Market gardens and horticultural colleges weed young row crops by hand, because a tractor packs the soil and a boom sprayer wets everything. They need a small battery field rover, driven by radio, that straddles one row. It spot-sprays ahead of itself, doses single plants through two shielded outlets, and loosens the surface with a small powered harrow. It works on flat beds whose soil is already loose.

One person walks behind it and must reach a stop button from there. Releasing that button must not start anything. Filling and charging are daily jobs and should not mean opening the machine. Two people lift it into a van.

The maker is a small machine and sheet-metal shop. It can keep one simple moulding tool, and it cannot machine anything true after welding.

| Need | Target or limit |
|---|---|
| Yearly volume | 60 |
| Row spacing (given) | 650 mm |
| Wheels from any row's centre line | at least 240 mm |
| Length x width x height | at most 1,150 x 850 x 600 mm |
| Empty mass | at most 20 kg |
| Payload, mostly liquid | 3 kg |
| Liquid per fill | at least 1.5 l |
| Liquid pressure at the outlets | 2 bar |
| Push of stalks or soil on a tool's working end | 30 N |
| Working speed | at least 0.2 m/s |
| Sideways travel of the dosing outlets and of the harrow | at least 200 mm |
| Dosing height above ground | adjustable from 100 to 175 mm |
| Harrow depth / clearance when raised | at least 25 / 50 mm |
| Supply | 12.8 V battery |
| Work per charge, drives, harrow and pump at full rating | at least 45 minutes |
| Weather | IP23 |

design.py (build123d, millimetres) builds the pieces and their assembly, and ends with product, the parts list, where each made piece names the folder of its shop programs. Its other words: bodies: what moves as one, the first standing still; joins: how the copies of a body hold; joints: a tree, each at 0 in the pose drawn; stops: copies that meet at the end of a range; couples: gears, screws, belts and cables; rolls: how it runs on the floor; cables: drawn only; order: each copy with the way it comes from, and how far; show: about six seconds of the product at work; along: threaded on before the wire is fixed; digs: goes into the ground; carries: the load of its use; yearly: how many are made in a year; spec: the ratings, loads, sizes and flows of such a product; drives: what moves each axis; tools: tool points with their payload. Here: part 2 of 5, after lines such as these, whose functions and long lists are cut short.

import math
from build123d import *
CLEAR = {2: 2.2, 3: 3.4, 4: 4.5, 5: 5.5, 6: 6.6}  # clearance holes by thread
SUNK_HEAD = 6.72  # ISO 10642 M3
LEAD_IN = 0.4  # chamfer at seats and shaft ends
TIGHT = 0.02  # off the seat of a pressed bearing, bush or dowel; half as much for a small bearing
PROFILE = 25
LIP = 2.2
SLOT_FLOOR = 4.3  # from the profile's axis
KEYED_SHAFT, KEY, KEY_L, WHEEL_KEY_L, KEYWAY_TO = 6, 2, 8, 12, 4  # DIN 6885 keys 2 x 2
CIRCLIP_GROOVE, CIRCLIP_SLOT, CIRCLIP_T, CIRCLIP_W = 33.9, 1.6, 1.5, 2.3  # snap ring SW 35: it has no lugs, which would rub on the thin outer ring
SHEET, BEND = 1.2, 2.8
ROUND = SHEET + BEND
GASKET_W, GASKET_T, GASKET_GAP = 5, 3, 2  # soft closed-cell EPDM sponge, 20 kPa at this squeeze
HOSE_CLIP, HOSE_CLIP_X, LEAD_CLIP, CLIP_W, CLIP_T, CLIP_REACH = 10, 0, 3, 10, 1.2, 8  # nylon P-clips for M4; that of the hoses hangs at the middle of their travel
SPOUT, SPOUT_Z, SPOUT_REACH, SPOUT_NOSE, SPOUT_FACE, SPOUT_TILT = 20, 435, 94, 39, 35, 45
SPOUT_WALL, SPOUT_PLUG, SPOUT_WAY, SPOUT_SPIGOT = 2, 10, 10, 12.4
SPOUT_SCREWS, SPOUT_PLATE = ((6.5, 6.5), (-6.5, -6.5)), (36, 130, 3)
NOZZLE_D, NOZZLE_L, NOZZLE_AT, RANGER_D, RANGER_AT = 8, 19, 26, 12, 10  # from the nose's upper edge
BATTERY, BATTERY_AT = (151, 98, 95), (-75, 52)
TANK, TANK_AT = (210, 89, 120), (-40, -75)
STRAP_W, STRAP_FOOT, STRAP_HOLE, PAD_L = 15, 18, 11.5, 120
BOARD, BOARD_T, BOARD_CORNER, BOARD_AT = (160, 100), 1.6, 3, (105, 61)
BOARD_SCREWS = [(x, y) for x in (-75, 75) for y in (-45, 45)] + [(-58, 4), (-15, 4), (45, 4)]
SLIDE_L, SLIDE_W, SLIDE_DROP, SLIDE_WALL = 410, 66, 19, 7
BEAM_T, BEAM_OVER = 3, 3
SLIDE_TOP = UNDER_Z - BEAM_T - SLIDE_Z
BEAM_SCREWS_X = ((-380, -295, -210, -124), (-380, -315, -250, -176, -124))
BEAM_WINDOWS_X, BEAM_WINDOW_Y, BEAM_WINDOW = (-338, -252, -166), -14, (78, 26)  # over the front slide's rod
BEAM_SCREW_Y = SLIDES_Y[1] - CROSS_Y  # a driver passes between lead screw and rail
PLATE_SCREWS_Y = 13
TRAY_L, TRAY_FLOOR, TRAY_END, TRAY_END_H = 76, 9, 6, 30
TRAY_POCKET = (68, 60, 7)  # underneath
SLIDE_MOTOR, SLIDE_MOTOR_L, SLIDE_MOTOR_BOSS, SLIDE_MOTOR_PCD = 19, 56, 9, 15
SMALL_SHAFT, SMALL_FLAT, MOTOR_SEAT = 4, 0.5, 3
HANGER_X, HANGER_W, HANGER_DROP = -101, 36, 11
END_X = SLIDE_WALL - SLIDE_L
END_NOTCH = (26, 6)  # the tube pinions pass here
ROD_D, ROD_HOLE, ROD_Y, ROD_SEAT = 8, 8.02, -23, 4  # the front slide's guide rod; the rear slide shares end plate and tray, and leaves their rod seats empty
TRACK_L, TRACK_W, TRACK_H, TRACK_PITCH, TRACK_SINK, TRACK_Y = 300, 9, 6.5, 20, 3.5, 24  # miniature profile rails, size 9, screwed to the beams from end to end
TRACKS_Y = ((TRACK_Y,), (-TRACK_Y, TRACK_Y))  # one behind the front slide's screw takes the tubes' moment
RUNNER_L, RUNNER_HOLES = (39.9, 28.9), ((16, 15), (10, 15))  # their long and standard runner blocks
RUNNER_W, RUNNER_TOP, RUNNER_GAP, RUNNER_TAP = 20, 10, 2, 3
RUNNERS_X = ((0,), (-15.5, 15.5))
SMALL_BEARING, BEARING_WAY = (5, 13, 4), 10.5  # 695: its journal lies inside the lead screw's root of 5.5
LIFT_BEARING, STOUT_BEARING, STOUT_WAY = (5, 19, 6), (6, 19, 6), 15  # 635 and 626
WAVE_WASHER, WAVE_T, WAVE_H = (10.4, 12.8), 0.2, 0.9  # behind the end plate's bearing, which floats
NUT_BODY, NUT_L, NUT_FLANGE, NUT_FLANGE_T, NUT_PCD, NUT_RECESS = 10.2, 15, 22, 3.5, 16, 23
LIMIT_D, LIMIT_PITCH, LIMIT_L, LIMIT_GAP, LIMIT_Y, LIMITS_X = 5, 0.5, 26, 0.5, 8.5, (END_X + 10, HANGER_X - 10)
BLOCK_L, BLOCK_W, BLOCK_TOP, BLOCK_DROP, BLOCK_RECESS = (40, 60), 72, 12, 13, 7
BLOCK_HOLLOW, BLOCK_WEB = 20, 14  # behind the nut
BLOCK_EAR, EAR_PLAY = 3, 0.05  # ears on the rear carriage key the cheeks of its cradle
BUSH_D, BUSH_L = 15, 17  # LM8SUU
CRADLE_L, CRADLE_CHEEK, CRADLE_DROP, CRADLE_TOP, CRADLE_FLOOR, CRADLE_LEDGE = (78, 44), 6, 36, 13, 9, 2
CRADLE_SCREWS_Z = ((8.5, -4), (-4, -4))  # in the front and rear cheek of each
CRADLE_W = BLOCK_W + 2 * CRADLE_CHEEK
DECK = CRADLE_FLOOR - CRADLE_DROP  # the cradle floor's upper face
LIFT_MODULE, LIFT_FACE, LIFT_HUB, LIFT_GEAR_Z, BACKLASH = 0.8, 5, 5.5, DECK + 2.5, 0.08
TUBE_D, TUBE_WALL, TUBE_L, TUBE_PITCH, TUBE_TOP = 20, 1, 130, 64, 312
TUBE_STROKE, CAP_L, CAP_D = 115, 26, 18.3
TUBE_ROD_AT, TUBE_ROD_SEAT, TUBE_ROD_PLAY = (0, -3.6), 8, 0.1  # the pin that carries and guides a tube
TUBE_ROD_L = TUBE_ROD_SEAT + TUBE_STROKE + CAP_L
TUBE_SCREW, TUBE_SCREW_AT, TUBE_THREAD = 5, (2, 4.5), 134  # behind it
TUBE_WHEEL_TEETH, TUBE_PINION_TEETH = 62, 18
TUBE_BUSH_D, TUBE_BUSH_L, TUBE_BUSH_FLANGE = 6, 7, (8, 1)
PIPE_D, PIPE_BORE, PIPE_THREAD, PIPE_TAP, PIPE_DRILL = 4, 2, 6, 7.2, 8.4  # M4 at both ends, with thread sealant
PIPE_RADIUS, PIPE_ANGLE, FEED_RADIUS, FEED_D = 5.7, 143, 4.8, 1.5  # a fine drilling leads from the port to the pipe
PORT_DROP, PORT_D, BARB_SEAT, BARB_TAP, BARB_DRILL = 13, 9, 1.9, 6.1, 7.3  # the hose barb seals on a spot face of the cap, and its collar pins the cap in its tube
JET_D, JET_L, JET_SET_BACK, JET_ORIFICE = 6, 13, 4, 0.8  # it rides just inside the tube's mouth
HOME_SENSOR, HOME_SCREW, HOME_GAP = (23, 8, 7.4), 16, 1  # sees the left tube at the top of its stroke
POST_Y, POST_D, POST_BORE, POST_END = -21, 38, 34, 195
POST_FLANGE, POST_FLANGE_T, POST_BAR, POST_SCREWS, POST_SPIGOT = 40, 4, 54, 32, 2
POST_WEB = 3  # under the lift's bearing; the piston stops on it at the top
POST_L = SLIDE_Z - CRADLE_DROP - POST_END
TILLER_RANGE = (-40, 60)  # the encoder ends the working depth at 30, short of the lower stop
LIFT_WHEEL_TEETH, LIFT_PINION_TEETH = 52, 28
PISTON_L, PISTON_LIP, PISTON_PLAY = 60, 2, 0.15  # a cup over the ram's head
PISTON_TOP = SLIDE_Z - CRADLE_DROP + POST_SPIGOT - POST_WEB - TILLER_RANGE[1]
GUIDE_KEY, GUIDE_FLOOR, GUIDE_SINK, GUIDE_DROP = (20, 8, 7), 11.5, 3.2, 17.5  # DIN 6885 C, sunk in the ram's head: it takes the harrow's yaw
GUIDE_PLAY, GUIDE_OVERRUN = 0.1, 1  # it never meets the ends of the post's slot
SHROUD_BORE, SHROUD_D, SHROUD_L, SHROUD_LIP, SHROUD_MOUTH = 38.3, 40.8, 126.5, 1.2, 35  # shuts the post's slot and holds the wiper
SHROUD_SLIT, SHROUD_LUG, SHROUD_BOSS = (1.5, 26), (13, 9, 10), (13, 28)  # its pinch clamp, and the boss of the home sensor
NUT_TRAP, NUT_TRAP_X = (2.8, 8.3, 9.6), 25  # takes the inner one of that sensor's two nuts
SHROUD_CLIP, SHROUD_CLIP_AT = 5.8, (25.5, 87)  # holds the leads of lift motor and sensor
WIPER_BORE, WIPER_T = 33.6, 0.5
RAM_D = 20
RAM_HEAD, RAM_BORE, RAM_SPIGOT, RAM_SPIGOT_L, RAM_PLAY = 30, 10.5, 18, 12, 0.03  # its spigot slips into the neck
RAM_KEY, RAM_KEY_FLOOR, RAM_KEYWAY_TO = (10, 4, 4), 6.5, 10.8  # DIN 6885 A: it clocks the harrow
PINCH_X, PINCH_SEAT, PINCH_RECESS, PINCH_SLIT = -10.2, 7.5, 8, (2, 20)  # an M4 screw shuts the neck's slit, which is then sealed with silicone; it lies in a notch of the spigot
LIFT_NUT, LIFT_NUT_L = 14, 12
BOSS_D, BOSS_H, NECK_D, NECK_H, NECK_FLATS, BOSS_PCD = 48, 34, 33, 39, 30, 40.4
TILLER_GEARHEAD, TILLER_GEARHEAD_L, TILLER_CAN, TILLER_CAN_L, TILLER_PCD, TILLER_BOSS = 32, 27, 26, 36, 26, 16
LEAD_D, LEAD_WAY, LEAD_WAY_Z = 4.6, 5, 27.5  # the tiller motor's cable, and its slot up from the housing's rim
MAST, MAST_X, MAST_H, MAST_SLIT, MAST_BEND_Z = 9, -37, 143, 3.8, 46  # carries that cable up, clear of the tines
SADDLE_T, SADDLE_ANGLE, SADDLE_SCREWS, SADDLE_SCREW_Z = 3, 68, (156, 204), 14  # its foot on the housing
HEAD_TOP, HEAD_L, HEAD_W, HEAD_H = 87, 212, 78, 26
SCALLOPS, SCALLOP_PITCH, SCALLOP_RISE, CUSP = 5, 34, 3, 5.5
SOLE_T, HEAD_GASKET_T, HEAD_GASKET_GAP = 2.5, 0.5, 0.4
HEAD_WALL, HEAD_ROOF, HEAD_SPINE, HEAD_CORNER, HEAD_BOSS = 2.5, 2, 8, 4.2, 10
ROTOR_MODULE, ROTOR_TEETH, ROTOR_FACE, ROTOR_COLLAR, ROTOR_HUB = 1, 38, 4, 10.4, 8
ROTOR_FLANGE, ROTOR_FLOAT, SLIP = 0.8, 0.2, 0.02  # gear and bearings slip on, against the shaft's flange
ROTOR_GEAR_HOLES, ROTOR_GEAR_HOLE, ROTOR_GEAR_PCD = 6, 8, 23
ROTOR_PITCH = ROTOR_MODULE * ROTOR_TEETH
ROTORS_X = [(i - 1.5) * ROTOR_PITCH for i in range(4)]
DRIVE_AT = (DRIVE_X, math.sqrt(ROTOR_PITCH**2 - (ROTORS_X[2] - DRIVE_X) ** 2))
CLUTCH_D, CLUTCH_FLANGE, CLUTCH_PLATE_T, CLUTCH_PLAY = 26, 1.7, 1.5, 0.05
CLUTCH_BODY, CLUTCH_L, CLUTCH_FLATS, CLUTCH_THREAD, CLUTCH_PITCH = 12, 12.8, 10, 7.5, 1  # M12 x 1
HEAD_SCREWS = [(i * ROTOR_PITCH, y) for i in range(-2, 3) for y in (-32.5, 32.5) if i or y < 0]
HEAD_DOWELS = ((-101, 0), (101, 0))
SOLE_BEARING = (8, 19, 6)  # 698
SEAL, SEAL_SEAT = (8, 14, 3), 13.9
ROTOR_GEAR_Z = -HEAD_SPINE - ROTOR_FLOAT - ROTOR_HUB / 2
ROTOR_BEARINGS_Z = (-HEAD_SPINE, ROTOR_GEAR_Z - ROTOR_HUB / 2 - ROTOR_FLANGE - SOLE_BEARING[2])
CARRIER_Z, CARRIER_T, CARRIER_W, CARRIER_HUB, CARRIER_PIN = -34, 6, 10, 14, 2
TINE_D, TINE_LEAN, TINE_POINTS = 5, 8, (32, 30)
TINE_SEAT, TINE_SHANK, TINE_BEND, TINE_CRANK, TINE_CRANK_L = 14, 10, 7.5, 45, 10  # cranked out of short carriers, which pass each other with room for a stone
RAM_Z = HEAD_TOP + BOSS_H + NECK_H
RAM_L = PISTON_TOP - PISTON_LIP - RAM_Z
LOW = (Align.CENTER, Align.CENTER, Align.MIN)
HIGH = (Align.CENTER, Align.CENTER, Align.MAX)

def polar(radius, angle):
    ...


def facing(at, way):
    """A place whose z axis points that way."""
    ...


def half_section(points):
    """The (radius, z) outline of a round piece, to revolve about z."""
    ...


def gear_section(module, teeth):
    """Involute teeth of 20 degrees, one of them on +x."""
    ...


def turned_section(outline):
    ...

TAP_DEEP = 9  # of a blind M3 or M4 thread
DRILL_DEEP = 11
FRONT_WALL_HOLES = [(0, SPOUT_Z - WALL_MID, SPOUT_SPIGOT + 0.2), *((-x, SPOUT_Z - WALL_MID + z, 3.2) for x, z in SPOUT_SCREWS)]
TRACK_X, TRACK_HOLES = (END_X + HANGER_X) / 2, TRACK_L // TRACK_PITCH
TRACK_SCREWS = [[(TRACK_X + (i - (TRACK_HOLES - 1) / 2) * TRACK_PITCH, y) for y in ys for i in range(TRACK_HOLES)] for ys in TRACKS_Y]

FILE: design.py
def strap(span, height):
    a, b = span / 2, span / 2 + SHEET
    under = [(b + STRAP_FOOT, 0), (a, 0), (a, height)]
    over = [(b, height + SHEET), (b, SHEET), (b + STRAP_FOOT, SHEET)]
    flip = lambda points: [(-x, z) for x, z in points[::-1]]
    with BuildPart() as band:
        with BuildSketch(Plane.XZ) as section:
            Polygon(*(under + flip(under) + flip(over) + over)[::-1], align=None)
            for corners, radius in ((((a, 0), (b, height + SHEET)), ROUND), (((a, height), (b, SHEET)), BEND)):
                fillet([v for v in section.vertices() if any(math.dist((abs(v.X), v.Y), p) < 0.01 for p in corners)], radius)
        extrude(amount=STRAP_W / 2, both=True)
        with GridLocations(2 * (b + STRAP_HOLE), 0, 2, 1):
            Hole(CLEAR[4] / 2, SHEET)
    return band.part


def make_battery_strap():
    return strap(BATTERY[0], BATTERY[2] + GASKET_GAP)


def make_tank_strap():
    return strap(TANK[0], TANK[2] + GASKET_GAP)


def make_strap_pad():
    with BuildPart() as pad:
        with BuildSketch():
            RectangleRounded(PAD_L, STRAP_W, 2)
        extrude(amount=GASKET_T)
    return pad.part


SPOUT_TIP = Vector(0, -SPOUT_REACH, SPOUT / 2) + Vector(0, *polar(SPOUT_NOSE, 180 + SPOUT_TILT))
NOSE = Plane(SPOUT_TIP, x_dir=(0, *polar(1, SPOUT_TILT - 90)), z_dir=(0, *polar(1, 180 + SPOUT_TILT)))  # the spout's end face, x down it


def spout_section(wall, plug):
    slant = math.tan(math.radians(SPOUT_TILT / 2))
    upper, lower = (NOSE.from_local_coords((x, 0, -plug)) for x in (wall, SPOUT_FACE - wall))
    crook = lower.Y + (wall - SPOUT / 2 - lower.Z) / math.tan(math.radians(SPOUT_TILT))
    with BuildSketch(Plane.YZ) as section:
        Polygon((-plug, SPOUT / 2 - wall), (wall * slant - SPOUT_REACH, SPOUT / 2 - wall), (upper.Y, upper.Z), (lower.Y, lower.Z), (crook, wall - SPOUT / 2), (-plug, wall - SPOUT / 2), align=None)
    return section.sketch


def make_spout():
    with BuildPart() as spout:
        extrude(spout_section(0, 0), amount=SPOUT / 2, both=True)
        extrude(spout_section(SPOUT_WALL, SPOUT_PLUG), amount=SPOUT / 2 - SPOUT_WALL, both=True, mode=Mode.SUBTRACT)
        with Locations(facing((0, 0, 0), (0, 1, 0))):
            Cylinder(SPOUT_SPIGOT / 2, SHEET + SPOUT_PLATE[2] + 0.5, align=LOW)  # locates it, and guards the hose from the wall's edge
            Hole(SPOUT_WAY / 2, SPOUT_PLUG)
        with Locations(*(facing((x, 0, z), (0, 1, 0)) for x, z in SPOUT_SCREWS)):
            Hole(2.3 / 2, SPOUT_PLUG)
        for at, d in ((NOZZLE_AT, NOZZLE_D), (RANGER_AT, RANGER_D)):
            with Locations(NOSE * Pos(at, 0, 0)):
                Hole(d / 2 + 0.1, SPOUT_PLUG)
    return spout.part


def make_spout_plate():
    with BuildPart() as plate:  # leads a push on the spout to the wall's flanges
        with BuildSketch():
            RectangleRounded(*SPOUT_PLATE[:2], 3)
            for x, y, d in FRONT_WALL_HOLES:
                with Locations((x, y)):
                    Circle(d / 2, mode=Mode.SUBTRACT)
        extrude(amount=SPOUT_PLATE[2])
    return plate.part


def make_control_board():
    with BuildPart() as board:
        with BuildSketch():
            RectangleRounded(*BOARD, BOARD_CORNER)
            with Locations(*BOARD_SCREWS):
                Circle(3.2 / 2, mode=Mode.SUBTRACT)
        extrude(amount=BOARD_T)
    return board.part


# Cross slides. The lead screw lies along x.

SLIDE_WALLS_X = (END_X - SLIDE_WALL / 2, HANGER_X + SLIDE_WALL / 2, SLIDE_WALL / 2 - TRAY_L)
PLATE_SCREWS = [(x, y) for x in SLIDE_WALLS_X for y in (-PLATE_SCREWS_Y, PLATE_SCREWS_Y)]
BEAM_SENSOR_HOLES = [[(x, y) for x in LIMITS_X] for y in (-LIMIT_Y, LIMIT_Y)]


def slide_beam(k):
    """With the threads of its rails; the front one has windows."""
    start, end, outward = -SLIDE_L - BEAM_OVER, SLIDE_WALL - TRAY_L + BEAM_OVER, 2 * k - 1
    with BuildPart() as beam:
        with BuildSketch():
            with Locations(((start + end) / 2, 0)):
                RectangleRounded(end - start, SLIDE_W, 2)
            if k == 0:
                with Locations(*((x, BEAM_WINDOW_Y) for x in BEAM_WINDOWS_X)):
                    RectangleRounded(*BEAM_WINDOW, 6, mode=Mode.SUBTRACT)
            with Locations(*TRACK_SCREWS[k]):
                Circle(3 / 2, mode=Mode.SUBTRACT)  # M3
            with Locations(*((x, -outward * BEAM_SCREW_Y) for x in BEAM_SCREWS_X[k])):
                Circle(CLEAR[5] / 2, mode=Mode.SUBTRACT)
            with Locations(*BEAM_SENSOR_HOLES[k]):
                Circle(LIMIT_D / 2, mode=Mode.SUBTRACT)  # M5 x 0.5
        extrude(amount=BEAM_T)
        with Locations(*((x, y, BEAM_T) for x, y in PLATE_SCREWS)):
            CounterSinkHole(CLEAR[3] / 2, SUNK_HEAD / 2, BEAM_T, 90)
    return beam.part


def make_front_beam():
    return slide_beam(0)


def make_rear_beam():
    return slide_beam(1)


SMALL_SEAT, STOUT_SEAT = ((outside - TIGHT / 2, width) for _, outside, width in (SMALL_BEARING, STOUT_BEARING))
FLOATING_SEAT = (SMALL_BEARING[1] + TIGHT, SMALL_BEARING[2] + WAVE_H)


def seat_section(diameter, depth, way=None, through=0):
    """A seat below z = 0 with its lead-in, and a smaller way on from its floor."""
    r = diameter / 2
    on = [(way / 2, -depth), (way / 2, -through), (0, -through)] if way else [(0, -depth)]
    return half_section([(0, 0), (r + LEAD_IN, 0), (r, -LEAD_IN), (r, -depth), *on])


def seat(*sizes):
    with BuildPart() as room:
        revolve(seat_section(*sizes), Axis.Z)
    return room.part


def make_end_plate():
    bearing, rod = seat(*FLOATING_SEAT, BEARING_WAY, SLIDE_WALL), seat(ROD_HOLE, ROD_SEAT)
    with BuildPart() as plate:
        with BuildSketch(Plane.YZ) as face:
            with Locations((0, -SLIDE_DROP)):
                Rectangle(SLIDE_W, SLIDE_DROP + SLIDE_TOP, align=(Align.CENTER, Align.MIN))
                RectangleRounded(END_NOTCH[0], 2 * END_NOTCH[1], 3.5, mode=Mode.SUBTRACT)
        extrude(amount=-SLIDE_WALL)
        with Locations(Plane.YZ):
            add(bearing, mode=Mode.SUBTRACT)
            with Locations((ROD_Y, 0)):
                add(rod, mode=Mode.SUBTRACT)
        with Locations(*((-SLIDE_WALL / 2, y, SLIDE_TOP) for y in (-PLATE_SCREWS_Y, PLATE_SCREWS_Y))):
            CounterBoreHole(2.5 / 2, 3 / 2, TAP_DEEP, DRILL_DEEP)  # M3
    return plate.part


def make_bearing_hanger():
    bearing = seat(*SMALL_SEAT, BEARING_WAY, SLIDE_WALL)
    with BuildPart() as hanger:
        with BuildSketch(Plane.YZ) as face:
            with Locations((0, -HANGER_DROP)):
                Rectangle(HANGER_W, HANGER_DROP + SLIDE_TOP, align=(Align.CENTER, Align.MIN))
            fillet(face.vertices().group_by(Axis.Y)[0], 3)
        extrude(amount=SLIDE_WALL)
        with Locations(facing((0, 0, 0), (-1, 0, 0))):
            add(bearing, mode=Mode.SUBTRACT)
        with Locations(*((SLIDE_WALL / 2, y, SLIDE_TOP) for y in (-PLATE_SCREWS_Y, PLATE_SCREWS_Y))):
            CounterBoreHole(2.5 / 2, 3 / 2, TAP_DEEP, DRILL_DEEP)  # M3
    return hanger.part


TRAY_RECESS = 20  # for the motor's screws and the coupling


def make_motor_tray():
    wall, floor, end = SLIDE_WALL - TRAY_L, TRAY_FLOOR - SLIDE_DROP, TRAY_END_H - SLIDE_DROP
    rod = seat(ROD_HOLE, ROD_SEAT)
    with BuildPart() as tray:
        with BuildSketch(Plane.XZ):
            Polygon((-TRAY_L, -SLIDE_DROP), (0, -SLIDE_DROP), (0, end), (-TRAY_END, end), (-TRAY_END, floor), (wall, floor), (wall, SLIDE_TOP), (-TRAY_L, SLIDE_TOP), align=None)
        extrude(amount=SLIDE_W / 2, both=True)
        with BuildSketch(Plane.XY.offset(-SLIDE_DROP)):
            with Locations((-TRAY_L / 2, 0)):
                RectangleRounded(*TRAY_POCKET[:2], 7)
        extrude(amount=TRAY_POCKET[2], mode=Mode.SUBTRACT)
        with BuildSketch(Plane.YZ.offset(-TRAY_L)):
            SlotCenterPoint((0, SLIDE_TOP), (0, 0), SLIDE_MOTOR_BOSS + 0.1)  # the motor drops in from above
            with GridLocations(SLIDE_MOTOR_PCD, 0, 2, 1):
                Circle(CLEAR[2] / 2)
        extrude(amount=SLIDE_WALL, mode=Mode.SUBTRACT)
        with Locations(facing((-TRAY_L, 0, 0), (-1, 0, 0))):
            Hole(TRAY_RECESS / 2, SLIDE_WALL - MOTOR_SEAT)
        with Locations(facing((-TRAY_L, ROD_Y, 0), (-1, 0, 0))):
            add(rod, mode=Mode.SUBTRACT)
        with Locations(*((SLIDE_WALLS_X[2], y, SLIDE_TOP) for y in (-PLATE_SCREWS_Y, PLATE_SCREWS_Y))):
            CounterBoreHole(2.5 / 2, 3 / 2, TAP_DEEP, DRILL_DEEP)  # M3
    return tray.part


NUT_SEATS_X = [length / 2 - BLOCK_RECESS for length in BLOCK_L]
CRADLE_TAP, CRADLE_DRILL = 7.2, 8.4
WING, WING_STEP, RUNNER_SINK = SLIDE_TOP - RUNNER_TOP, TRACK_Y - RUNNER_W / 2 - 0.5, 5.3  # where the runner blocks sit on a carriage
RUNNER_SCREWS = [[(x + i * along / 2, y + j * across / 2) for y in ys for x in xs for i in (-1, 1) for j in (-1, 1)] for xs, ys, (along, across) in zip(RUNNERS_X, TRACKS_Y, RUNNER_HOLES)]
HOLLOWS = [length - BLOCK_RECESS - BLOCK_WEB for length in BLOCK_L]
BLOCK_WIDTHS = (BLOCK_W, BLOCK_W + 2 * BLOCK_EAR)


def carriage(k):
    """A block with the seats of the lead screw's nut and of the runner blocks, and a thread for each cheek of its cradle."""
    with BuildPart() as block:
        with Locations((0, 0, -BLOCK_DROP)):
            Box(BLOCK_L[k], BLOCK_WIDTHS[k], BLOCK_DROP + BLOCK_TOP, align=LOW)
        with Locations(facing((-BLOCK_L[k] / 2, 0, 0), (-1, 0, 0))):
            Hole(BLOCK_HOLLOW / 2, HOLLOWS[k])
        with Locations((BLOCK_L[k] / 2, 0, 0)):
            Box(2 * BLOCK_RECESS, NUT_RECESS, 4 * BLOCK_TOP, mode=Mode.SUBTRACT)
        with Locations(Plane.YZ.offset(NUT_SEATS_X[k])):
            Hole(NUT_BODY / 2 + 0.05)
            with GridLocations(NUT_PCD, 0, 2, 1):
                CounterBoreHole(2.5 / 2, 3 / 2, TAP_DEEP, DRILL_DEEP)  # M3
        with Locations(*(facing((0, way * BLOCK_W / 2, z), (0, way, 0)) for way, z in zip((-1, 1), CRADLE_SCREWS_Z[k]))):
            Cylinder(4 / 2, CRADLE_TAP, align=HIGH, mode=Mode.SUBTRACT)  # M4
            Cylinder(3.3 / 2, CRADLE_DRILL, align=HIGH, mode=Mode.SUBTRACT)
        with Locations(*((0, math.copysign(BLOCK_W / 2, y), WING) for y in TRACKS_Y[k])):
            Box(BLOCK_L[k], BLOCK_W - 2 * WING_STEP, BLOCK_TOP, align=LOW, mode=Mode.SUBTRACT)
        with Locations(*(facing((x, y, -BLOCK_DROP), (0, 0, -1)) for x, y in RUNNER_SCREWS[k])):
            CounterBoreHole(CLEAR[3] / 2, 6 / 2, RUNNER_SINK)
    return block.part


def make_front_carriage():
    blank = carriage(0)
    with BuildPart() as block:
        add(blank)
        with Locations(facing((0, ROD_Y, 0), (1, 0, 0))):
            Hole((BUSH_D + TIGHT) / 2)  # room for retaining compound
    return block.part


def make_rear_carriage():
    blank = carriage(1)
    with BuildPart() as block:
        add(blank)
        with GridLocations(0, BLOCK_WIDTHS[1], 1, 2):
            Box(CRADLE_L[1] + EAR_PLAY, 2 * BLOCK_EAR, 2 * BLOCK_DROP, mode=Mode.SUBTRACT)
    return block.part


def cradle(k, motor, at):
    """A U whose ledges bear on the carriage, with the seat of a lift motor."""
    length, ((head, _), _, pilot, holes, thread, _) = CRADLE_L[k], MOTORS[motor]
    with BuildPart() as frame:
        with Locations((0, 0, -CRADLE_DROP)):
            Box(length, CRADLE_W, CRADLE_DROP + CRADLE_TOP, align=LOW)
        with Locations((0, 0, -BLOCK_DROP)):
            Box(length, BLOCK_W + 0.1, CRADLE_DROP, align=LOW, mode=Mode.SUBTRACT)
        with Locations((0, 0, DECK)):
            Box(length, BLOCK_W - 2 * CRADLE_LEDGE, CRADLE_DROP, align=LOW, mode=Mode.SUBTRACT)
        with Locations(*(facing((0, way * CRADLE_W / 2, z), (0, way, 0)) for way, z in zip((-1, 1), CRADLE_SCREWS_Z[k]))):
            Hole(CLEAR[4] / 2, CRADLE_CHEEK)
        with Locations(facing((*at, -CRADLE_DROP), (0, 0, -1))):
            CounterBoreHole(pilot / 2, head / 2 + 0.25, CRADLE_FLOOR - MOTOR_SEAT, CRADLE_FLOOR)
        with Locations(*((at[0] + x, at[1] + y, DECK) for x, y in holes)):
            Hole(CLEAR[thread] / 2, MOTOR_SEAT)
    return frame.part


TUBES_X = (-TUBE_PITCH / 2, TUBE_PITCH / 2)
TUBE_RODS, TUBE_SCREWS = ([(x + dx, dy) for x in TUBES_X] for dx, dy in (TUBE_ROD_AT, TUBE_SCREW_AT))
CRADLE_WINDOWS = (((0, -20), (60, 22)), ((0, 23), (48, 16)))
HOME_AT = (TUBES_X[0], TUBE_D / 2 + HOME_GAP)
LEAD_CLIP_AT = (-17, (CRADLE_W - CLIP_W) / 2)
HOME_HOLE, LEAD_CLIP_HOLE = (HOME_AT[0], HOME_AT[1] + HOME_SCREW), (LEAD_CLIP_AT[0] + CLIP_REACH + LEAD_CLIP / 2, LEAD_CLIP_AT[1])


def make_front_cradle():
    blank, rod = cradle(0, "tube", TUBE_SCREW_AT), seat(ROD_D - TIGHT, TUBE_ROD_SEAT)
    with BuildPart() as frame:
        add(blank)
        with BuildSketch(Plane.XY.offset(-CRADLE_DROP)):
            for at, size in CRADLE_WINDOWS:
                with Locations(at):
                    SlotOverall(*size)
        extrude(amount=CRADLE_FLOOR, mode=Mode.SUBTRACT)
        with Locations(*((x, y, DECK) for x, y in TUBE_SCREWS)):
            Hole((TUBE_BUSH_D - TIGHT) / 2, CRADLE_FLOOR)
        with Locations(*(facing((x, y, -CRADLE_DROP), (0, 0, -1)) for x, y in TUBE_RODS)):
            add(rod, mode=Mode.SUBTRACT)
        with Locations((*HOME_HOLE, DECK)):
            Hole(3 / 2, CRADLE_FLOOR)  # M3
        with Locations(facing((*LEAD_CLIP_HOLE, -CRADLE_DROP), (0, 0, -1))):
            CounterBoreHole(3.3 / 2, 4 / 2, TAP_DEEP, DRILL_DEEP)  # M4
    return frame.part


LIFT_MOTOR_Y = POST_Y + LIFT_MODULE * (LIFT_WHEEL_TEETH + LIFT_PINION_TEETH) / 2
POST_HOLES = [(x * POST_SCREWS / 2, y * POST_SCREWS / 2) for x in (-1, 1) for y in (-1, 1)]


def make_rear_cradle():
    blank, bearing = cradle(1, "lift", (0, LIFT_MOTOR_Y)), seat(*STOUT_SEAT, STOUT_WAY, CRADLE_FLOOR - POST_SPIGOT)
    with BuildPart() as frame:
        add(blank)
        with Locations((0, POST_Y, -CRADLE_DROP)):
            Hole(POST_D / 2 + 0.03, POST_SPIGOT)
        with Locations(*(facing((x, POST_Y + y, -CRADLE_DROP), (0, 0, -1)) for x, y in POST_HOLES)):
            CounterBoreHole(2.5 / 2, 3 / 2, TAP_DEEP, DRILL_DEEP)  # M3
        with Locations(facing((0, POST_Y, POST_SPIGOT - CRADLE_DROP), (0, 0, -1))):
            add(bearing, mode=Mode.SUBTRACT)
    return frame.part


# Lift gears: teeth from z = 0 and a hub above them. A wheel has an M3 set screw; a pinion carries its lead screw by a cross pin, and has a collar that bears on the bearing.
# Teeth, bore, hub, collar's diameter and length, pin
LIFT_GEARS = {
    "tube wheel": (TUBE_WHEEL_TEETH, SMALL_SHAFT, 12, None, None),
    "tube pinion": (TUBE_PINION_TEETH, SMALL_SHAFT, 10, (6.5, LIFT_GEAR_Z - DECK - TUBE_BUSH_FLANGE[1]), 1.5),
    "lift pinion": (LIFT_PINION_TEETH, LIFT_BEARING[0], 14, (8.6, LIFT_GEAR_Z + CRADLE_DROP - POST_SPIGOT - LIFT_BEARING[2]), 2),
    "lift wheel": (LIFT_WHEEL_TEETH, KEYED_SHAFT, 14, None, None),
}
GRUB_Z = LIFT_FACE + LIFT_HUB / 2


def lift_gear_outline(name):
    teeth, bore, hub, collar, _ = LIFT_GEARS[name]
    tip, top, low, c = LIFT_MODULE * (teeth + 2) / 2, LIFT_FACE + LIFT_HUB, -collar[1] if collar else 0, 0.3
    foot = [(collar[0] / 2, low), (collar[0] / 2, 0)] if collar else []
    return foot + [(tip, 0), (tip, LIFT_FACE), (hub / 2, LIFT_FACE), (hub / 2, top - c), (hub / 2 - c, top)], [(bore / 2 + c, low), (bore / 2, low + c), (bore / 2, top)]


def lift_gear(name):
    teeth, _, hub, _, pin = LIFT_GEARS[name]
    with BuildPart() as gear:
        revolve(turned_section(lift_gear_outline(name)), Axis.Z)
        extrude(gear_section(LIFT_MODULE, teeth), amount=3 * LIFT_FACE, both=True, mode=Mode.INTERSECT)
        with Locations(facing((0, 0, GRUB_Z), (1, 0, 0))):
            if pin:
                Hole(pin / 2)
            else:
                Cylinder(3 / 2, hub / 2, align=LOW, mode=Mode.SUBTRACT)  # M3
    return gear.part


def make_tube_wheel():
    return lift_gear("tube wheel")


def make_tube_pinion():
    return lift_gear("tube pinion")


def make_lift_pinion():
    return lift_gear("lift pinion")


def make_lift_wheel():
    return lift_gear("lift wheel")


# Dosing tubes. Each piece hangs from z = 0.

PIPE_AT, FEED_AT = polar(PIPE_RADIUS, PIPE_ANGLE), polar(FEED_RADIUS, PIPE_ANGLE)
PORT = facing((*polar(TUBE_D / 2, PIPE_ANGLE), -PORT_DROP), (*polar(1, PIPE_ANGLE), 0))
PIPE_TOP, JET_TOP = PIPE_THREAD - CAP_L, JET_SET_BACK + JET_L - TUBE_L
PIPE_L = PIPE_TOP - JET_TOP + PIPE_THREAD


def tube_outline():
    bore = TUBE_D / 2 - TUBE_WALL
    return [(TUBE_D / 2, -TUBE_L), (TUBE_D / 2, 0)], [(bore, -TUBE_L), (bore, -CAP_L - 1), (CAP_D / 2 - 0.04, -CAP_L - 0.5), (CAP_D / 2 - 0.04, 0)]


def make_tube():
    with BuildPart() as tube:
        revolve(turned_section(tube_outline()), Axis.Z)
        with Locations(PORT):
            Hole(PORT_D / 2, 3 * TUBE_WALL)
    return tube.part


def tube_cap_outline():
    return [(CAP_D / 2 - LEAD_IN, -CAP_L), (CAP_D / 2, 1 - CAP_L), (CAP_D / 2, 0)], [(0, -CAP_L), (0, 0)]


def make_tube_cap():
    with BuildPart() as cap:
        revolve(turned_section(tube_cap_outline()), Axis.Z)
        with Locations(TUBE_SCREW_AT):
            Hole(TUBE_SCREW / 2)  # M5: the nut of the lift
        with Locations(TUBE_ROD_AT):
            Hole((ROD_D + TUBE_ROD_PLAY) / 2)
        with Locations(facing((*PIPE_AT, -CAP_L), (0, 0, -1))):
            CounterBoreHole(3.3 / 2, PIPE_D / 2, PIPE_TAP, PIPE_DRILL)  # M4
        with Locations((*FEED_AT, -CAP_L)):
            Hole(FEED_D / 2, CAP_L - PORT_DROP)
        with Locations(PORT):
            Hole(PORT_D / 2, BARB_SEAT)
            CounterBoreHole(4.2 / 2, 5 / 2, BARB_TAP, BARB_DRILL)  # M5
    return cap.part


def make_feed_pipe():
    with BuildPart() as pipe:
        Cylinder(PIPE_D / 2, PIPE_L, align=HIGH)
        Hole(PIPE_BORE / 2)
    return pipe.part

def jet_outline():
    return [(JET_D / 2 - 1, -JET_L), (JET_D / 2, 1 - JET_L), (JET_D / 2, 0)], [(JET_ORIFICE / 2, -JET_L), (JET_ORIFICE / 2, 0)]


def make_jet():
    with BuildPart() as jet:
        revolve(turned_section(jet_outline()), Axis.Z)
        CounterBoreHole(3.3 / 2, PIPE_D / 2, PIPE_TAP, PIPE_DRILL)  # M4
    return jet.part


# Tiller


def post_outline():
    r, bore, c = POST_D / 2, POST_BORE / 2, LEAD_IN
    outside = [(r - c, -POST_L), (r, c - POST_L), (r, -POST_FLANGE_T), (POST_BAR / 2, -POST_FLANGE_T), (POST_BAR / 2, 0), (r, 0), (r, POST_SPIGOT - c), (r - c, POST_SPIGOT)]
    return outside, [(bore + c, -POST_L), (bore, 2 * c - POST_L), (bore, POST_SPIGOT - POST_WEB), (STOUT_WAY / 2, POST_SPIGOT - POST_WEB), (STOUT_WAY / 2, POST_SPIGOT)]


GUIDE_Z = PISTON_TOP - GUIDE_DROP
GUIDE_SLOT = (TILLER_RANGE[1] - TILLER_RANGE[0] + GUIDE_KEY[0] + 2 * GUIDE_OVERRUN, GUIDE_KEY[1] + GUIDE_PLAY)
GUIDE_SLOT_Z = GUIDE_Z + sum(TILLER_RANGE) / 2 - POST_END - POST_L


def keyseat(floor, z, length, width, *_):
    """The outline of a round-ended key along z, on the side toward +x."""
    with BuildSketch(Plane.YZ.offset(floor)) as outline:
        with Locations((0, z)):
            SlotOverall(length, width, rotation=90)
    return outline.sketch


def make_post():
    with BuildPart() as post:
        revolve(turned_section(post_outline()), Axis.Z)
        Box(POST_FLANGE, POST_FLANGE, 3 * POST_L, mode=Mode.INTERSECT)
        with Locations(*POST_HOLES):
            Hole(CLEAR[3] / 2, POST_FLANGE_T)
        extrude(keyseat(0, GUIDE_SLOT_Z, *GUIDE_SLOT), amount=POST_D, mode=Mode.SUBTRACT)  # it faces away from the cable mast
    return post.part


HOME_Z = GUIDE_Z + TILLER_RANGE[1] - POST_END + 4  # the sensor sees the guide key a few mm before the upper stop
SHROUD_SCREW = facing((-SHROUD_LUG[0] / 2, -(SHROUD_D + SHROUD_LUG[1]) / 2 + 0.5, SHROUD_L - SHROUD_LUG[2] / 2), (-1, 0, 0))


def make_post_shroud():
    """The post's lower end lies on z = 0."""
    bore, r, mouth, low = SHROUD_BORE / 2, SHROUD_D / 2, SHROUD_MOUTH / 2, -WIPER_T - SHROUD_LIP
    clip_x, clip_z = SHROUD_CLIP_AT
    with BuildPart() as shroud:
        Cylinder(r, SHROUD_L, align=LOW)
        with Locations((0, 0, SHROUD_L)):
            Box(SHROUD_LUG[0], r + SHROUD_LUG[1] - 0.5, SHROUD_LUG[2], align=(Align.CENTER, Align.MAX, Align.MAX))
        with Locations(facing((0, 0, HOME_Z), (1, 0, 0))):
            Cylinder(SHROUD_BOSS[0] / 2, SHROUD_BOSS[1], align=LOW)
            Cylinder(LIMIT_D / 2 + 0.15, SHROUD_BOSS[1], align=LOW, mode=Mode.SUBTRACT)
        with Locations((NUT_TRAP_X, 0, HOME_Z - NUT_TRAP[2] / 2)):
            Box(*NUT_TRAP[:2], SHROUD_BOSS[0], align=(Align.MAX, Align.CENTER, Align.MIN), mode=Mode.SUBTRACT)
        with BuildSketch(Plane.XZ):
            SlotCenterPoint((clip_x / 2, clip_z), (clip_x, clip_z), SHROUD_CLIP + 3.2)
            with Locations(SHROUD_CLIP_AT):
                Circle(SHROUD_CLIP / 2, mode=Mode.SUBTRACT)
                Rectangle(SHROUD_CLIP, 2.2, align=(Align.MIN, Align.CENTER), mode=Mode.SUBTRACT)
        extrude(amount=CLIP_W / 2, both=True)
        Hole(bore)
        revolve(half_section([(mouth, low), (r, low), (r, 0), (bore, 0), (bore, -WIPER_T), (mouth, -WIPER_T)]), Axis.Z)
        with Locations((0, 0, SHROUD_L)):
            Box(SHROUD_SLIT[0], SHROUD_D, SHROUD_SLIT[1], align=(Align.CENTER, Align.MAX, Align.MAX), mode=Mode.SUBTRACT)
        with Locations(SHROUD_SCREW):
            CounterBoreHole(2.3 / 2, 3.2 / 2, SHROUD_LUG[0] / 2, SHROUD_LUG[0])
    return shroud.part


def make_piston_wiper():
    with BuildPart() as wiper:
        with BuildSketch():
            Circle(POST_D / 2)
            Circle(WIPER_BORE / 2, mode=Mode.SUBTRACT)
        extrude(amount=WIPER_T)
    return wiper.part


def piston_outline():
    r, bore, c = (POST_BORE - PISTON_PLAY) / 2, RAM_HEAD / 2 + 0.025, 0.8
    return [(r - c, -PISTON_L), (r, c - PISTON_L), (r, -LEAD_IN), (r - LEAD_IN, 0)], [(bore + LEAD_IN, -PISTON_L), (bore, LEAD_IN - PISTON_L), (bore, -PISTON_LIP), (RAM_BORE / 2, -PISTON_LIP), (RAM_BORE / 2, 0)]


PISTON_WINDOW = [size + GUIDE_PLAY for size in GUIDE_KEY[:2]]


def make_piston():
    with BuildPart() as piston:
        revolve(turned_section(piston_outline()), Axis.Z)
        extrude(keyseat(0, -GUIDE_DROP, *PISTON_WINDOW), amount=POST_D, mode=Mode.SUBTRACT)
    return piston.part


def ram_outline():
    r, head, spigot, nut, c = RAM_D / 2, RAM_HEAD / 2, (RAM_SPIGOT - RAM_PLAY) / 2, LIFT_NUT / 2 - TIGHT, LEAD_IN
    under = RAM_L + PISTON_LIP - PISTON_L
    outside = [(spigot - c, -RAM_SPIGOT_L), (spigot, c - RAM_SPIGOT_L), (spigot, 0), (r, 0), (r, under - 2), (r + 2, under), (head, under), (head, RAM_L - c), (head - c, RAM_L)]
    return outside, [(RAM_BORE / 2, -RAM_SPIGOT_L), (RAM_BORE / 2, RAM_L - LIFT_NUT_L), (nut, RAM_L - LIFT_NUT_L), (nut, RAM_L - c), (nut + c, RAM_L)]


PINCH_NOTCH = PINCH_X + CLEAR[4] / 2  # its floor


def make_ram():
    with BuildPart() as ram:
        revolve(turned_section(ram_outline()), Axis.Z)
        extrude(keyseat(GUIDE_FLOOR, GUIDE_Z - RAM_Z, *GUIDE_KEY), amount=RAM_HEAD, mode=Mode.SUBTRACT)
        with Locations(facing((0, 0, GUIDE_Z - RAM_Z), (1, 0, 0))):
            Cylinder(3 / 2, RAM_HEAD, align=LOW, mode=Mode.SUBTRACT)  # M3
        extrude(keyseat(RAM_KEY_FLOOR, -RAM_SPIGOT_L / 2, *RAM_KEY), amount=RAM_D, mode=Mode.SUBTRACT)
        with Locations((PINCH_NOTCH, 0, -RAM_SPIGOT_L / 2)):
            Box(RAM_D, RAM_D, CLEAR[4], align=(Align.MAX, Align.CENTER, Align.CENTER), mode=Mode.SUBTRACT)
    return ram.part


def motor_housing_outline():
    top, c, gear, can, spigot = BOSS_H + NECK_H, LEAD_IN, TILLER_GEARHEAD / 2 + 0.1, TILLER_CAN / 2 + 0.3, RAM_SPIGOT / 2
    outside = [(BOSS_D / 2, 0), (BOSS_D / 2, BOSS_H - c), (BOSS_D / 2 - c, BOSS_H), (NECK_D / 2, BOSS_H), (NECK_D / 2, top - 1.5), (NECK_D / 2 - 1.5, top)]
    return outside, [(gear + c, 0), (gear, c), (gear, BOSS_H - 3), (can, BOSS_H - 3), (can, top - RAM_SPIGOT_L), (spigot, top - RAM_SPIGOT_L), (spigot, top - c), (spigot + c, top)]


BOSS_HOLES = [polar(BOSS_PCD / 2, angle) for angle in (0, 120, 240)]
SADDLE_HOLES = [facing((*polar(BOSS_D / 2, angle), SADDLE_SCREW_Z), (*polar(1, angle), 0)) for angle in SADDLE_SCREWS]
PINCH = facing((PINCH_X, PINCH_SEAT, BOSS_H + NECK_H - RAM_SPIGOT_L / 2), (0, 1, 0))


def make_motor_housing():
    with BuildPart() as housing:
        revolve(turned_section(motor_housing_outline()), Axis.Z)
        with BuildSketch(Plane.XY.offset(BOSS_H + NECK_H)):
            Circle(BOSS_D / 2)
            RegularPolygon(NECK_FLATS / 2, 6, major_radius=False, mode=Mode.SUBTRACT)
        extrude(amount=-NECK_H, mode=Mode.SUBTRACT)
        with Locations(*BOSS_HOLES):
            Hole(CLEAR[3] / 2, BOSS_H)
        with Locations((0, 0, BOSS_H + NECK_H)):
            Box(RAM_KEYWAY_TO, RAM_KEY[1], RAM_SPIGOT_L, align=(Align.MIN, Align.CENTER, Align.MAX), mode=Mode.SUBTRACT)
        with Locations(PINCH):
            Cylinder(PINCH_RECESS / 2, NECK_D, align=LOW, mode=Mode.SUBTRACT)
            Hole(CLEAR[4] / 2, PINCH_SEAT)
            Hole(4 / 2)  # M4
        with BuildSketch(Plane.YZ):
            SlotCenterPoint((0, 0), (0, LEAD_WAY_Z), LEAD_WAY)
            with Locations((0, BOSS_H + NECK_H)):
                SlotOverall(2 * PINCH_SLIT[1], PINCH_SLIT[0], rotation=90)
        extrude(amount=-BOSS_D, mode=Mode.SUBTRACT)
        with Locations(*SADDLE_HOLES):
            Hole(3 / 2, (BOSS_D - TILLER_CAN) / 2)  # M3
    return housing.part


def make_cable_mast():
    """About the motor housing's axis. Its tongue shuts the housing's slot and grips the cable, which snaps into the column."""
    r, foot, back = BOSS_D / 2, LEAD_WAY_Z - LEAD_D / 2 + 0.1, MAST_X - MAST / 2
    with BuildPart() as mast:
        with Locations((MAST_X, 0, 0)):
            Box(MAST, MAST, MAST_H, align=LOW)
        with Locations((back, 0, 0)):
            Box(-back - r, MAST, foot, align=(Align.MIN, Align.CENTER, Align.MIN))
            Box(-back - TILLER_GEARHEAD / 2 - 0.5, LEAD_WAY - 0.4, foot, align=(Align.MIN, Align.CENTER, Align.MIN))
        with PolarLocations(0, 1, 180 - SADDLE_ANGLE / 2):
            add(revolve(half_section([(r, 0), (r + SADDLE_T, 0), (r + SADDLE_T, foot), (r, foot)]), Axis.Z, SADDLE_ANGLE, mode=Mode.PRIVATE))
        with Locations((MAST_X, 0, foot)):
            Cylinder(LEAD_WAY / 2, MAST_H, align=LOW, mode=Mode.SUBTRACT)
            Box(MAST, MAST_SLIT, MAST_H, align=(Align.MIN, Align.CENTER, Align.MIN), mode=Mode.SUBTRACT)
            Box(MAST, LEAD_WAY + 0.2, MAST_BEND_Z - foot, align=(Align.MIN, Align.CENTER, Align.MIN), mode=Mode.SUBTRACT)
        with Locations(*(hole * Pos(0, 0, SADDLE_T) for hole in SADDLE_HOLES)):
            Hole(CLEAR[3] / 2, SADDLE_T + 1)
    return mast.part


def head_outline():
    cusps = [(i - SCALLOPS / 2) * SCALLOP_PITCH for i in range(SCALLOPS + 1)]
    with BuildSketch() as outline:
        with BuildLine():
            for way in (-1, 1):
                for a, b in zip(cusps, cusps[1:]):
                    ThreePointArc((a, way * HEAD_W / 2), ((a + b) / 2, way * (HEAD_W / 2 + SCALLOP_RISE)), (b, way * HEAD_W / 2))
                ThreePointArc((way * cusps[-1], -HEAD_W / 2), (way * HEAD_L / 2, 0), (way * cusps[-1], HEAD_W / 2))
        make_face()
        with Locations(DRIVE_AT):
            Circle(BOSS_D / 2)
        fillet([v for v in outline.vertices() if abs(v.X) < cusps[-1] - 1], CUSP)
    return outline.sketch


def head_room(beside_spine=False):
    """The gear chamber, or the deeper part of it that lies beside the bearings' spine."""
    half = HEAD_W / 2 - HEAD_WALL
    with BuildSketch() as room:
        SlotOverall(2 * HEAD_DOWELS[1][0], HEAD_W)
        Rectangle(HEAD_L, 2 * half, mode=Mode.INTERSECT)
        with Locations(DRIVE_AT):
            Circle(BOSS_D / 2 - HEAD_WALL)
        with Locations(*HEAD_SCREWS, *HEAD_DOWELS):
            Circle(HEAD_BOSS / 2, mode=Mode.SUBTRACT)
        if beside_spine:
            SlotCenterToCenter(3 * ROTOR_PITCH, STOUT_BEARING[1] + 5, mode=Mode.SUBTRACT)
            Rectangle(2 * (ROTOR_PITCH + HEAD_BOSS), HEAD_W, align=(Align.CENTER, Align.MIN), mode=Mode.SUBTRACT)
        corners = [v for v in room.vertices() if len({tuple(round(abs(c), 3) for c in e.tangent_at(Vector(v))) for e in room.edges() if e.distance_to(v) < 1e-6}) > 1]
        fillet(corners, HEAD_CORNER)
    return room.sketch


HOUSING_H = HEAD_H - SOLE_T - HEAD_GASKET_GAP
TILLER_HOLES = [(DRIVE_AT[0] + x, DRIVE_AT[1] + y) for x, y in (polar(TILLER_PCD / 2, 45 + 90 * k) for k in range(4))]
HOUSING_BOSS_HOLES = [(DRIVE_AT[0] + x, DRIVE_AT[1] + y) for x, y in BOSS_HOLES]
SHAFT_RELIEF, HEAD_DOWEL, HEAD_DOWEL_DEEP = 0.5, 3, 8


def make_tiller_housing():
    outline, room, deep = head_outline(), head_room(), head_room(True)
    bearing = seat(*STOUT_SEAT, STOUT_WAY, STOUT_BEARING[2] + SHAFT_RELIEF)
    under = Plane.XY.offset(-HOUSING_H)
    with BuildPart() as housing:
        extrude(outline, amount=HOUSING_H, dir=(0, 0, -1))
        extrude(under * room, amount=HOUSING_H - HEAD_SPINE, dir=(0, 0, 1), mode=Mode.SUBTRACT)
        extrude(under * deep, amount=HOUSING_H - HEAD_ROOF, dir=(0, 0, 1), mode=Mode.SUBTRACT)
        with Locations(*(facing((x, 0, -HEAD_SPINE), (0, 0, -1)) for x in ROTORS_X)):
            add(bearing, mode=Mode.SUBTRACT)
        with Locations(DRIVE_AT):
            CounterBoreHole(TILLER_BOSS / 2, TILLER_GEARHEAD / 2 + 0.05, MOTOR_SEAT, HEAD_SPINE)
        with Locations(*(facing((x, y, -HEAD_SPINE), (0, 0, -1)) for x, y in TILLER_HOLES)):
            CounterSinkHole(CLEAR[3] / 2, SUNK_HEAD / 2, HEAD_SPINE, 90)
        with Locations(*HOUSING_BOSS_HOLES):
            Hole(3 / 2, HEAD_SPINE)  # M3
        with Locations(*((x, y, -HOUSING_H) for x, y in HEAD_SCREWS)):
            Hole(2.5 / 2)
            Hole(3 / 2, TAP_DEEP)  # M3
        with Locations(*((x, y, -HOUSING_H) for x, y in HEAD_DOWELS)):
            Hole((HEAD_DOWEL - TIGHT) / 2, HEAD_DOWEL_DEEP)
    return housing.part


SOLE_BOSS, SOLE_H = 24, HEAD_H + ROTOR_BEARINGS_Z[1] + SOLE_BEARING[2]


def make_sole_plate():
    outline, bearing = head_outline(), seat(*STOUT_SEAT, SEAL_SEAT, SOLE_H)
    with BuildPart() as sole:
        extrude(outline, amount=SOLE_T, dir=(0, 0, 1))
        with Locations(*((x, 0) for x in ROTORS_X)):
            Cylinder(SOLE_BOSS / 2, SOLE_H, align=LOW)
            with Locations((0, 0, SOLE_H)):
                add(bearing, mode=Mode.SUBTRACT)
        with Locations(*HEAD_SCREWS):
            Hole(CLEAR[3] / 2)
        with Locations(*HEAD_DOWELS):
            Hole((HEAD_DOWEL + TIGHT) / 2)
    return sole.part


def make_tiller_gasket():
    outline, room = head_outline(), head_room()
    with BuildPart() as gasket:
        with BuildSketch():
            add(outline)
            add(room, mode=Mode.SUBTRACT)
            with Locations(*HEAD_SCREWS, *HEAD_DOWELS):
                Circle(CLEAR[3] / 2, mode=Mode.SUBTRACT)
        extrude(amount=HEAD_GASKET_T, dir=(0, 0, 1))
    return gasket.part


def rotor_gear_outline():
    tip, collar, bore, c = ROTOR_MODULE * (ROTOR_TEETH + 2) / 2, ROTOR_COLLAR / 2, (KEYED_SHAFT + SLIP) / 2, 0.3
    face, hub = ROTOR_FACE / 2, ROTOR_HUB / 2
    return [(collar, -hub), (collar, -face), (tip, -face), (tip, face), (collar, face), (collar, hub)], [(bore, -hub), (bore, hub - c), (bore + c, hub)]


ROTOR_GEAR_WINDOWS = [polar(ROTOR_GEAR_PCD / 2, 30 + 360 * k / ROTOR_GEAR_HOLES) for k in range(ROTOR_GEAR_HOLES)]


def make_rotor_gear():
    with BuildPart() as gear:
        revolve(turned_section(rotor_gear_outline()), Axis.Z)
        extrude(gear_section(ROTOR_MODULE, ROTOR_TEETH), amount=ROTOR_HUB, both=True, mode=Mode.INTERSECT)
        Box(KEYWAY_TO, KEY, ROTOR_HUB, align=(Align.MIN, Align.CENTER, Align.CENTER), mode=Mode.SUBTRACT)
        with Locations(*ROTOR_GEAR_WINDOWS):
            Hole(ROTOR_GEAR_HOLE / 2)
    return gear.part


def drive_gear_outline():
    """It hangs from z = 0."""
    tip, bore, c = ROTOR_MODULE * (ROTOR_TEETH + 2) / 2, (CLUTCH_BODY + CLUTCH_PLAY) / 2, LEAD_IN
    return [(tip, -ROTOR_FACE), (tip, 0)], [(bore, -ROTOR_FACE), (bore, -c), (bore + c, 0)]


def make_drive_gear():
    with BuildPart() as gear:
        revolve(turned_section(drive_gear_outline()), Axis.Z)
        extrude(gear_section(ROTOR_MODULE, ROTOR_TEETH), amount=ROTOR_HUB, both=True, mode=Mode.INTERSECT)
    return gear.part


def clutch_hub_outline():
    r, bore, c = CLUTCH_BODY / 2, (KEYED_SHAFT + SLIP) / 2, 0.3
    outside = [(r - 2 * c, -CLUTCH_L), (r, 2 * c - CLUTCH_L), (r, 0), (CLUTCH_D / 2, 0), (CLUTCH_D / 2, CLUTCH_FLANGE)]
    return outside, [(bore, -CLUTCH_L), (bore, CLUTCH_FLANGE - c), (bore + c, CLUTCH_FLANGE)]


CLUTCH_FLATS_TOP = 0.5 - ROTOR_FACE  # the plate follows the gear as it wears


def make_clutch_hub():
    with BuildPart() as hub:
        revolve(turned_section(clutch_hub_outline()), Axis.Z)
        Box(KEYWAY_TO, KEY, 3 * CLUTCH_L, align=(Align.MIN, Align.CENTER, Align.CENTER), mode=Mode.SUBTRACT)
        with Locations(*((0, way * CLUTCH_FLATS, CLUTCH_FLATS_TOP) for way in (-1, 1))):
            Box(CLUTCH_D, CLUTCH_FLATS, CLUTCH_L, align=HIGH, mode=Mode.SUBTRACT)
    return hub.part


def make_clutch_plate():
    with BuildPart() as plate:
        with BuildSketch():
            Circle(CLUTCH_BODY / 2 + 0.1)
            Rectangle(CLUTCH_D, CLUTCH_FLATS + 0.2, mode=Mode.INTERSECT)
        eye = extrude(amount=CLUTCH_PLATE_T, mode=Mode.PRIVATE)
        Cylinder(CLUTCH_D / 2, CLUTCH_PLATE_T, align=LOW)
        add(eye, mode=Mode.SUBTRACT)
    return plate.part


KEYSEAT_FLOOR, CARRIER_PIN_Z = 1.8, CARRIER_Z + CARRIER_T / 2
ROTOR_JOURNALS = (SOLE_BEARING[0] - SLIP / 2, KEYED_SHAFT - SLIP / 2)  # the load turns with the shaft, so the inner rings may slide


def rotor_shaft_outline():
    (lower, upper), flange, c = (d / 2 for d in ROTOR_JOURNALS), ROTOR_COLLAR / 2, LEAD_IN
    seat, top = ROTOR_GEAR_Z - ROTOR_HUB / 2, STOUT_BEARING[2] - HEAD_SPINE - ROTOR_FLOAT
    outside = [(lower - c, CARRIER_Z), (lower, CARRIER_Z + c), (lower, seat - ROTOR_FLANGE), (flange, seat - ROTOR_FLANGE), (flange, seat), (upper, seat), (upper, top - c), (upper - c, top)]
    return outside, [(0, CARRIER_Z), (0, top)]


def make_rotor_shaft():
    with BuildPart() as shaft:
        revolve(turned_section(rotor_shaft_outline()), Axis.Z)
        with BuildSketch(Plane.YZ.offset(KEYSEAT_FLOOR)):
            with Locations((0, ROTOR_GEAR_Z)):
                SlotOverall(KEY_L, KEY, rotation=90)
        extrude(amount=KEY, mode=Mode.SUBTRACT)
        with Locations(facing((0, 0, CARRIER_PIN_Z), (0, 1, 0))):
            Hole(CARRIER_PIN / 2)
    return shaft.part


def make_tine_carrier():
    with BuildPart() as carrier:
        with BuildSketch():
            SlotCenterToCenter(2 * TINE_SEAT, CARRIER_W)
            Circle(CARRIER_HUB / 2)
            Circle((SOLE_BEARING[0] + SLIP) / 2, mode=Mode.SUBTRACT)
            with GridLocations(2 * TINE_SEAT, 0, 2, 1):
                Circle((TINE_D + SLIP) / 2, mode=Mode.SUBTRACT)
        extrude(amount=CARRIER_T)
        with Locations(*(facing((x, 0, CARRIER_T / 2), (0, 1, 0)) for x in (-TINE_SEAT, 0, TINE_SEAT))):
            Hole(CARRIER_PIN / 2)
    return carrier.part


TINE_RETURNS = (TINE_CRANK - TINE_LEAN, TINE_CRANK + TINE_LEAN)  # the second bend of a tine that leans outward, and of one that leans inward


def cranked_tine(k):
    with BuildPart() as tine:
        with BuildLine(Plane.XZ):
            shank = Line((0, 0), (0, -TINE_SHANK))
            out = JernArc(shank @ 1, shank % 1, TINE_BEND, TINE_CRANK)
            crank = PolarLine(out @ 1, TINE_CRANK_L, TINE_CRANK - 90)
            back = JernArc(crank @ 1, crank % 1, TINE_BEND, -TINE_RETURNS[k])
            PolarLine(back @ 1, TINE_POINTS[k], TINE_CRANK - TINE_RETURNS[k] - 90)
        with BuildSketch():
            Circle(TINE_D / 2)
        sweep()
        with Locations(facing((0, 0, -CARRIER_T / 2), (0, 1, 0))):
            Hole(CARRIER_PIN / 2)
    return tine.part


def make_tine():
    return cranked_tine(0)


def make_inner_tine():
    return cranked_tine(1)


# Bought parts

CAP_HEADS = {2: (3.8, 1.5), 3: (5.5, 2.5), 4: (7, 3)}  # ISO 4762: head, key
BUTTON_HEADS = {3: (5.7, 1.65, 2), 4: (7.6, 2.2, 2.5), 5: (9.5, 2.75, 3), 6: (10.5, 3.3, 4)}  # ISO 7380: head, height, key


def screw(d, length, head, key):
    """head: its (radius, z) outline from the shank upward."""
    top, tip = head[-1][1], 0.12 * d
    with BuildPart() as bolt:
        revolve(half_section([(0, -length), (d / 2 - tip, -length), (d / 2, tip - length), *head, (0, top)]), Axis.Z)
        with BuildSketch(Plane.XY.offset(top)):
            RegularPolygon(key / 2, 6, major_radius=False)
        extrude(amount=-0.4 * d, mode=Mode.SUBTRACT)
    return bolt.part


def make_cap_screw(d, length):
    head, key = CAP_HEADS[d]
    return screw(d, length, [(d / 2, 0), (head / 2, 0), (head / 2, 0.9 * d), (head / 2 - 0.1 * d, d)], key)


def make_button_screw(d, length):
    head, high, key = BUTTON_HEADS[d]
    return screw(d, length, [(d / 2, 0), (head / 2, 0), (head / 2, 0.15 * high), (0.42 * head, 0.55 * high), (0.22 * head, high)], key)


def make_countersunk_screw(length):
    return screw(3, length, [(1.5, -1.86), (3.36, 0)], 2)


def make_set_screw(d, length):
    return screw(d, length, [(d / 2, 0)], d / 2)


def make_tapping_screw():
    with BuildPart() as bolt:
        revolve(half_section([(0, -13), (0.3, -13), (1.45, -10.7), (1.45, 0), (2.75, 0), (2.75, 1.4), (1.8, 2.4), (0, 2.4)]), Axis.Z)
        with Locations((0, 0, 2.4)):
            with PolarLocations(0, 2, angular_range=180):
                Box(3, 0.6, 2.4, mode=Mode.SUBTRACT)
    return bolt.part


def make_slot_nut():
    """It bears under the lips on z = 0, and its sprung ball on the slot's floor."""
    flank = [(2.95, 0.9), (2.95, 0), (5.3, 0), (5.3, -3.2), (3.5, -5)]
    with BuildPart() as nut:
        with BuildSketch(Plane.YZ.offset(-6)):
            Polygon(*((-y, z) for y, z in flank), *flank[::-1], align=None)
        extrude(amount=17)
        with Locations((8.9, 0, SLOT_FLOOR + LIP - PROFILE / 2 + 1.5)):
            Sphere(1.5)
        Hole(5 / 2)
    return nut.part


def ring(*points):
    with BuildPart() as part:
        revolve(half_section(points), Axis.Z)
    return part.part


def make_sleeve(bore, outside, length):
    c = 0.2
    return ring((bore / 2, 0), (outside / 2 - c, 0), (outside / 2, c), (outside / 2, length - c), (outside / 2 - c, length), (bore / 2, length))


def make_flanged_bush():
    flange, height = TUBE_BUSH_FLANGE
    return ring((SMALL_SHAFT / 2, -TUBE_BUSH_L), (TUBE_BUSH_D / 2, -TUBE_BUSH_L), (TUBE_BUSH_D / 2, 0), (flange / 2, 0), (flange / 2, height), (SMALL_SHAFT / 2, height))


def make_tube_rod():
    rod = make_pin(ROD_D, TUBE_ROD_L)
    with BuildPart() as shaft:
        add(rod)
        Cylinder(5 / 2, TAP_DEEP + 1, align=LOW, mode=Mode.SUBTRACT)  # M5
    return shaft.part


def make_wave_washer():
    rise = (WAVE_H - WAVE_T) / 2
    edges = [Edge.make_spline([(*polar(d / 2, angle), rise + polar(rise, 3 * angle)[0]) for angle in range(0, 360, 10)], periodic=True) for d in WAVE_WASHER]
    with BuildPart() as washer:
        extrude(Face.make_surface_from_curves(*edges), amount=WAVE_T, dir=(0, 0, 1))
    return washer.part


def make_clip(bundle):
    """Its loop lies along y, and its legs on z = 0 with the screw on +x."""
    r, hole = bundle / 2 + CLIP_T, CLIP_REACH + bundle / 2
    with BuildPart() as clip:
        with BuildSketch(Plane.XZ):
            Rectangle(hole + CLIP_W / 2, 2 * CLIP_T, align=Align.MIN)
            with Locations((0, r)):
                Circle(r)
                Circle(bundle / 2, mode=Mode.SUBTRACT)
        extrude(amount=CLIP_W / 2, both=True)
        with Locations((hole, 0)):
            Hole(4.4 / 2)
    return clip.part


def make_inner_ring(bore, outside, width):
    r, c = bore / 2 + 0.16 * (outside - bore), 0.25
    return ring((bore / 2 + c, 0), (r, 0), (r, width), (bore / 2 + c, width), (bore / 2, width - c), (bore / 2, c))


def make_outer_ring(bore, outside, width):
    seal, rim, r, c = bore / 2 + 0.16 * (outside - bore) + 0.1, outside / 2 - 0.15 * (outside - bore), outside / 2, 0.25
    return ring((seal, 0.3), (rim, 0.3), (rim, 0), (r - c, 0), (r, c), (r, width - c), (r - c, width), (rim, width), (rim, width - 0.3), (seal, width - 0.3))


def make_shaft_seal():
    bore, outside, width = SEAL
    return ring((bore / 2 + 0.6, 0), (outside / 2, 0), (outside / 2, width), (outside / 2 - 0.8, width), (outside / 2 - 0.8, 0.8), (bore / 2 + 1, 0.8), (bore / 2 + 0.8, 2.4), (bore / 2, 2))


def make_circlip():
    inner = CIRCLIP_GROOVE / 2
    with BuildPart() as clip:
        with BuildSketch():
            Circle(inner + CIRCLIP_W)
            Circle(inner, mode=Mode.SUBTRACT)
            Rectangle(5, 2 * inner, align=(Align.CENTER, Align.MAX), mode=Mode.SUBTRACT)
        extrude(amount=CIRCLIP_T)
    return clip.part


def track_section(play=0):
    half, waist, h = TRACK_W / 2 + play, 7.4 / 2 + play, TRACK_H
    flank = [(half, -play), (half, 0.45 * h), (waist, 0.58 * h), (waist, 0.68 * h), (half, 0.8 * h), (half, h + play)]
    with BuildSketch(Plane.YZ) as section:
        Polygon(*flank, *((-y, z) for y, z in flank[::-1]), align=None)
    return section.sketch


def make_track():
    with BuildPart() as rail:
        extrude(track_section(), amount=TRACK_L / 2, both=True)
        with Locations((0, 0, TRACK_H)):
            with GridLocations(TRACK_PITCH, 0, TRACK_HOLES, 1):
                CounterBoreHole(3.5 / 2, 6 / 2, TRACK_SINK)
    return rail.part


def make_runner(k):
    with BuildPart() as runner:
        with Locations((0, 0, RUNNER_GAP)):
            Box(RUNNER_L[k] - 10, RUNNER_W, RUNNER_TOP - RUNNER_GAP, align=LOW)
            Box(RUNNER_L[k], RUNNER_W - 0.6, RUNNER_TOP - RUNNER_GAP - 0.4, align=LOW)  # end caps
        extrude(track_section(0.15), amount=RUNNER_L[k], both=True, mode=Mode.SUBTRACT)
        with Locations((0, 0, RUNNER_TOP)):
            with GridLocations(*RUNNER_HOLES[k], 2, 2):
                Hole(3 / 2, RUNNER_TAP)
    return runner.part


def make_key(length=KEY_L):
    with BuildPart() as key:
        with BuildSketch(Plane.YZ.offset(KEYSEAT_FLOOR)):
            SlotOverall(length, KEY, rotation=90)
        extrude(amount=KEY)
    return key.part


def make_ram_key():
    with BuildPart() as key:
        extrude(keyseat(RAM_KEY_FLOOR, 0, *RAM_KEY), amount=RAM_KEY[2])
    return key.part


GUIDE_TOP = GUIDE_FLOOR + GUIDE_KEY[2]


def make_guide_key():
    with BuildPart() as key:
        extrude(keyseat(GUIDE_FLOOR, 0, *GUIDE_KEY), amount=GUIDE_KEY[2])
        with Locations(facing((GUIDE_TOP, 0, 0), (1, 0, 0))):
            CounterBoreHole(CLEAR[3] / 2, 6 / 2, GUIDE_SINK)
    return key.part
